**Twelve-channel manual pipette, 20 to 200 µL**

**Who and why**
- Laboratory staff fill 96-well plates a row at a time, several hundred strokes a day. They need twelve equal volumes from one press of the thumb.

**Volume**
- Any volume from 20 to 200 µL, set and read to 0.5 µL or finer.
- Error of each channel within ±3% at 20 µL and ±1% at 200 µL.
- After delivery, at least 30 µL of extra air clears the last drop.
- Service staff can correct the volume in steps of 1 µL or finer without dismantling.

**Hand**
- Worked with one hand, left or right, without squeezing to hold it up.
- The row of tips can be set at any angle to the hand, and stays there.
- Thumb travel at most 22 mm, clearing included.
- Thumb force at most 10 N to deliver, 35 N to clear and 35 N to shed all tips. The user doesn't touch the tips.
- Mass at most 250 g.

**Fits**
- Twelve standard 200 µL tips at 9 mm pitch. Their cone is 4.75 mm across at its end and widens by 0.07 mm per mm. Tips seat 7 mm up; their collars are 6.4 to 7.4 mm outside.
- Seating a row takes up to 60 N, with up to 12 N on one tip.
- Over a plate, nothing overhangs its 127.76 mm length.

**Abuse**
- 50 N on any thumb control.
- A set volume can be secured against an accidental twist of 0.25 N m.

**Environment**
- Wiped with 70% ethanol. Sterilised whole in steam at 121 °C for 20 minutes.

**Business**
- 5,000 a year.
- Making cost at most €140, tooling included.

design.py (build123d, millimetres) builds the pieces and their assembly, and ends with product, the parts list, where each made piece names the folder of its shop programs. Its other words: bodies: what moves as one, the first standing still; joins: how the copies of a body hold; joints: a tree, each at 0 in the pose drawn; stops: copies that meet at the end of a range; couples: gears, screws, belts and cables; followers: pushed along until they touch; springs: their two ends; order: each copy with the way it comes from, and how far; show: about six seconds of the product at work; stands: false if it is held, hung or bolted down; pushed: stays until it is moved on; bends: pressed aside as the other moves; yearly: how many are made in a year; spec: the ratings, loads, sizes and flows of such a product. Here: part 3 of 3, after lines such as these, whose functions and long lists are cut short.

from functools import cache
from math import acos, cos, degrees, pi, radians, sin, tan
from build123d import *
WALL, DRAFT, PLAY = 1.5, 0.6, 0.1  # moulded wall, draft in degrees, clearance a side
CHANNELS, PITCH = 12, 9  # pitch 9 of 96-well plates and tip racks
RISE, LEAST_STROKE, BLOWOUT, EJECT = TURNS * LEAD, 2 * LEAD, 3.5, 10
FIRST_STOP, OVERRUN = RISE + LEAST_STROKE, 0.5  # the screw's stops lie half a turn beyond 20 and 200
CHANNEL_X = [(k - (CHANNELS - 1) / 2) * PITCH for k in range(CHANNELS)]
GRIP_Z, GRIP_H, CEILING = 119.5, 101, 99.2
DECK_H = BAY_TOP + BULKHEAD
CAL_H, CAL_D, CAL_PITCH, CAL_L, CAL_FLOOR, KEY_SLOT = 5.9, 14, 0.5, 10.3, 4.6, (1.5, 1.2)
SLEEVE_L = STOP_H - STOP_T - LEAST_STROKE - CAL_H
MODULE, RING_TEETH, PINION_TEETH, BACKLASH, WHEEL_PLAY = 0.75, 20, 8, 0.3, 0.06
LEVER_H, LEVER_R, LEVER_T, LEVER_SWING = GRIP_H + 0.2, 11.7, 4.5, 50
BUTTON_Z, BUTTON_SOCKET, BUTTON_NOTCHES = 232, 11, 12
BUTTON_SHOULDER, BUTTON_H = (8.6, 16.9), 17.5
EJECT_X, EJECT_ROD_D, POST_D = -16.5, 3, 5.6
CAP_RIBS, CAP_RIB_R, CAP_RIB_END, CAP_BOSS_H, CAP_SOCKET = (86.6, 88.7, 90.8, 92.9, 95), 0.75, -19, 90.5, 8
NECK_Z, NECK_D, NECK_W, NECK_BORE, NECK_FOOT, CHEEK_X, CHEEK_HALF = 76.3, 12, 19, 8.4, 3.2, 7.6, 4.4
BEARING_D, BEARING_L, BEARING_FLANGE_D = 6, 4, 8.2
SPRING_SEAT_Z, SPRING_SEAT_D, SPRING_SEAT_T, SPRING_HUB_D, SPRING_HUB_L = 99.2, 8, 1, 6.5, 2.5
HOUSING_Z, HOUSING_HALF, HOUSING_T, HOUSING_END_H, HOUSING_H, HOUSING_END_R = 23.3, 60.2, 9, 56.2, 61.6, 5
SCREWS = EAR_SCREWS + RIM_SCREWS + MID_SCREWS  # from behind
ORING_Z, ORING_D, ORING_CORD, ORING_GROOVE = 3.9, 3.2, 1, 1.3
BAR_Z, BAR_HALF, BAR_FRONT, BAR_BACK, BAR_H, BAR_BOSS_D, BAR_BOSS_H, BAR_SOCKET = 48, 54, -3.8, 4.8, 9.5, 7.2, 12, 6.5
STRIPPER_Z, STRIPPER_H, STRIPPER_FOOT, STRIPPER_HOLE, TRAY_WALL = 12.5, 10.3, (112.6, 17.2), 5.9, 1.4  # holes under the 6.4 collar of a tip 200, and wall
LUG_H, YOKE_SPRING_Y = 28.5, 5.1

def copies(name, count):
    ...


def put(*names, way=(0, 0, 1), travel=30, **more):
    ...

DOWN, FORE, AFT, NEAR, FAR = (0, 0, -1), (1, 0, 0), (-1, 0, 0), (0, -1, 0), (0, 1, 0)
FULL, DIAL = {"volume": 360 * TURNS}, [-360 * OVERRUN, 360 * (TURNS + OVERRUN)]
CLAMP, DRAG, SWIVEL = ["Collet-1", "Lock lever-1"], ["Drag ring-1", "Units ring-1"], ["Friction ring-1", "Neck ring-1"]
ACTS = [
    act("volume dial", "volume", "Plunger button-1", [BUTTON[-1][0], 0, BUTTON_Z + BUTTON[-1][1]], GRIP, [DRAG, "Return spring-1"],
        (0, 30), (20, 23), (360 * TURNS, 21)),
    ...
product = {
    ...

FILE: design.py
    "couples": [
        {"follows": "units", "drive": "volume", "ratio": 1, "between": ["Units ring-1", "Volume screw-1"]},
        {"follows": "tens", "drive": "first carry", "ratio": -PINION_TEETH / RING_TEETH, "between": ["Number ring-1", "Carry pinion-1"]},
        {"follows": "hundreds", "drive": "second carry", "ratio": -PINION_TEETH / RING_TEETH, "between": ["Number ring-2", "Carry pinion-2"]}],
    "bends": [CLAMP],
    "springs": [
        {"copy": "Return spring-1", "from": ["manifold", [0, 0, NECK_Z + BEARING_L]], "to": ["pistons", [0, 0, SPRING_SEAT_Z]]},
        {"copy": "Blowout spring-1", "from": ["handle", [0, 0, GRIP_Z + CAL_H + CAL_FLOOR]], "to": ["sleeve", [0, 0, GRIP_Z + CAL_H + SLEEVE_L - WALL]]},
        {"copy": "Ejector spring-1", "from": ["handle", [EJECT_X, 0, GRIP_Z + DECK_H]], "to": ["ejector", [EJECT_X, 0, GRIP_Z + CAP_BOSS_H]]},
        *({"copy": f"Yoke spring-{k + 1}", "from": ["manifold", [0, y, HOUSING_Z + WALL]], "to": ["stripper", [0, y, STRIPPER_Z + LUG_H]]}
          for k, y in enumerate((-YOKE_SPRING_Y, YOKE_SPRING_Y)))],
    "order": [
        put("Frame-1"),
        {"group": "rings", "steps": [put("Units ring-1"), put("Drag ring-1", way=DOWN), put("Number ring-1"), put("Number ring-2")]}, put("@rings", way=FORE),
        put("Carry pinion-1", way=AFT), put("Carry pinion-2", way=AFT), put("Pinion axle-1", way=DOWN, travel=85),
        # The screw is set in its nut and keyed to the counter before the nut is pressed home, which times the stops to the scale
        {"group": "spindle", "steps": [put("Fixed nut-1"), put("Volume screw-1")]}, put("@spindle", way=DOWN, travel=95), put("Collet-1", travel=35),
        put("Ejector rod-1", way=DOWN, travel=110), put("Ejector clip-1", way=AFT),
        put("Rear shell-1", way=AFT, travel=40), put("Lever ring-1"), put("Lock lever-1", travel=35), put("Stop pin-1", way=FORE),
        {"group": "front", "steps": [put("Front shell-1"), put("Window-1", way=AFT)]}, put("@front", way=FORE),
        {"group": "plunger", "steps": [put("Plunger stop-1"), put("Plunger rod-1")]}, put("@plunger", way=DOWN, travel=135),
        {"group": "blowout", "steps": [put("Blowout sleeve-1"), put("Blowout spring-1", way=DOWN), put("Calibration nut-1", way=DOWN),
                                       put("Sleeve clip-1", way=AFT), put("Calibration ring-1", way=DOWN)]}, put("@blowout", way=DOWN, travel=40),
        put("Calibration plug-1", way=FORE), put("Plunger button-1"), put("Ejector spring-1", travel=40), put("Ejector button-1"),
        {"group": "manifold", "steps": [
            put("Guide shaft-1"), put("Pushbar-1", way=DOWN), put(*copies("Piston clip", 3), way=NEAR),
            {"group": "neck", "steps": [put("Neck-1"), put("Bearing-1", travel=45)]}, put("@neck", travel=75),
            put("Return spring-1", travel=70), put("Spring seat-1", travel=50),
            {"put": ["Shaft clip-1"], "path": [[0, 0, NECK_Z - BAR_Z - BAR_BOSS_H], [-20, 0, 0]]},  # it goes on with the shaft slid up out of the neck, and sinks in with it
            put("Ejector collar-1", travel=45), *(put(copy, travel=45) for copy in ("Coupling nut-1", "Slip washer-1", "Friction ring-1", "Neck ring-1")),
            put(*copies("Piston", CHANNELS), way=NEAR), *(put(*copies(name, CHANNELS), way=DOWN) for name in ("Lip seal", "Cylinder", "Seat ring", "Cone ring")),
            {"group": "front half", "steps": [put("Yoke-1"), put("Yoke spring-1", way=DOWN), put("Front housing-1", way=NEAR)]}, put("@front half", way=NEAR),
            {"group": "rear half", "steps": [put("Yoke-2"), put("Yoke spring-2", way=DOWN), put("Rear housing-1", way=FAR)]}, put("@rear half", way=FAR),
            put(*copies("Screw", len(SCREWS)), way=FAR),
            put("Stripper-1", way=DOWN)]}, put("@manifold", way=DOWN, travel=45)],
    "show": [
        {"move": FULL, "seconds": 2}, {"move": {"lock": LEVER_SWING}, "seconds": 0.4},
        {"move": {"plunger": FIRST_STOP}, "seconds": 0.6}, {"move": {"plunger": 0}, "seconds": 0.7},
        {"move": {"plunger": FIRST_STOP + BLOWOUT}, "seconds": 0.7}, {"move": {"plunger": 0}, "seconds": 0.4},
        {"move": {"eject": EJECT}, "seconds": 0.4}, {"move": {"eject": 0}, "seconds": 0.3}, {"move": {"swivel": 60}, "seconds": 0.7}],
    "spec": {
        "size": [2 * HOUSING_HALF, None, BUTTON_Z + BUTTON_H],
        "mates": [["Cylinder-1", "tip cone 200"], ["Cylinder-1", "pitch 9"]],
        "wetted": ["Cylinder-1", "Cone ring-1", "Piston-1", "Lip seal-1"], "meets": ["water", "ethanol", "autoclave"], "range_c": [4, 121],
        "work": [{"drive": "plunger", "by": "finger", "out": "pistons", "travel": FIRST_STOP + BLOWOUT, "newtons": 4},
                 {"drive": "eject", "by": "finger", "out": "stripper", "travel": EJECT, "newtons": 18}],
        "loads": [{"joint": "plunger", "newtons": 60}, {"joint": "eject", "newtons": 60}, {"joint": "volume", "newton_metres": 0.3},
                  {"on": "Cylinder-1", "newtons": 15, "way": [0, 0, 1], "at": [CHANNEL_X[0], 0, ORING_Z]}],
        "grams": 198, "acts": ACTS}}
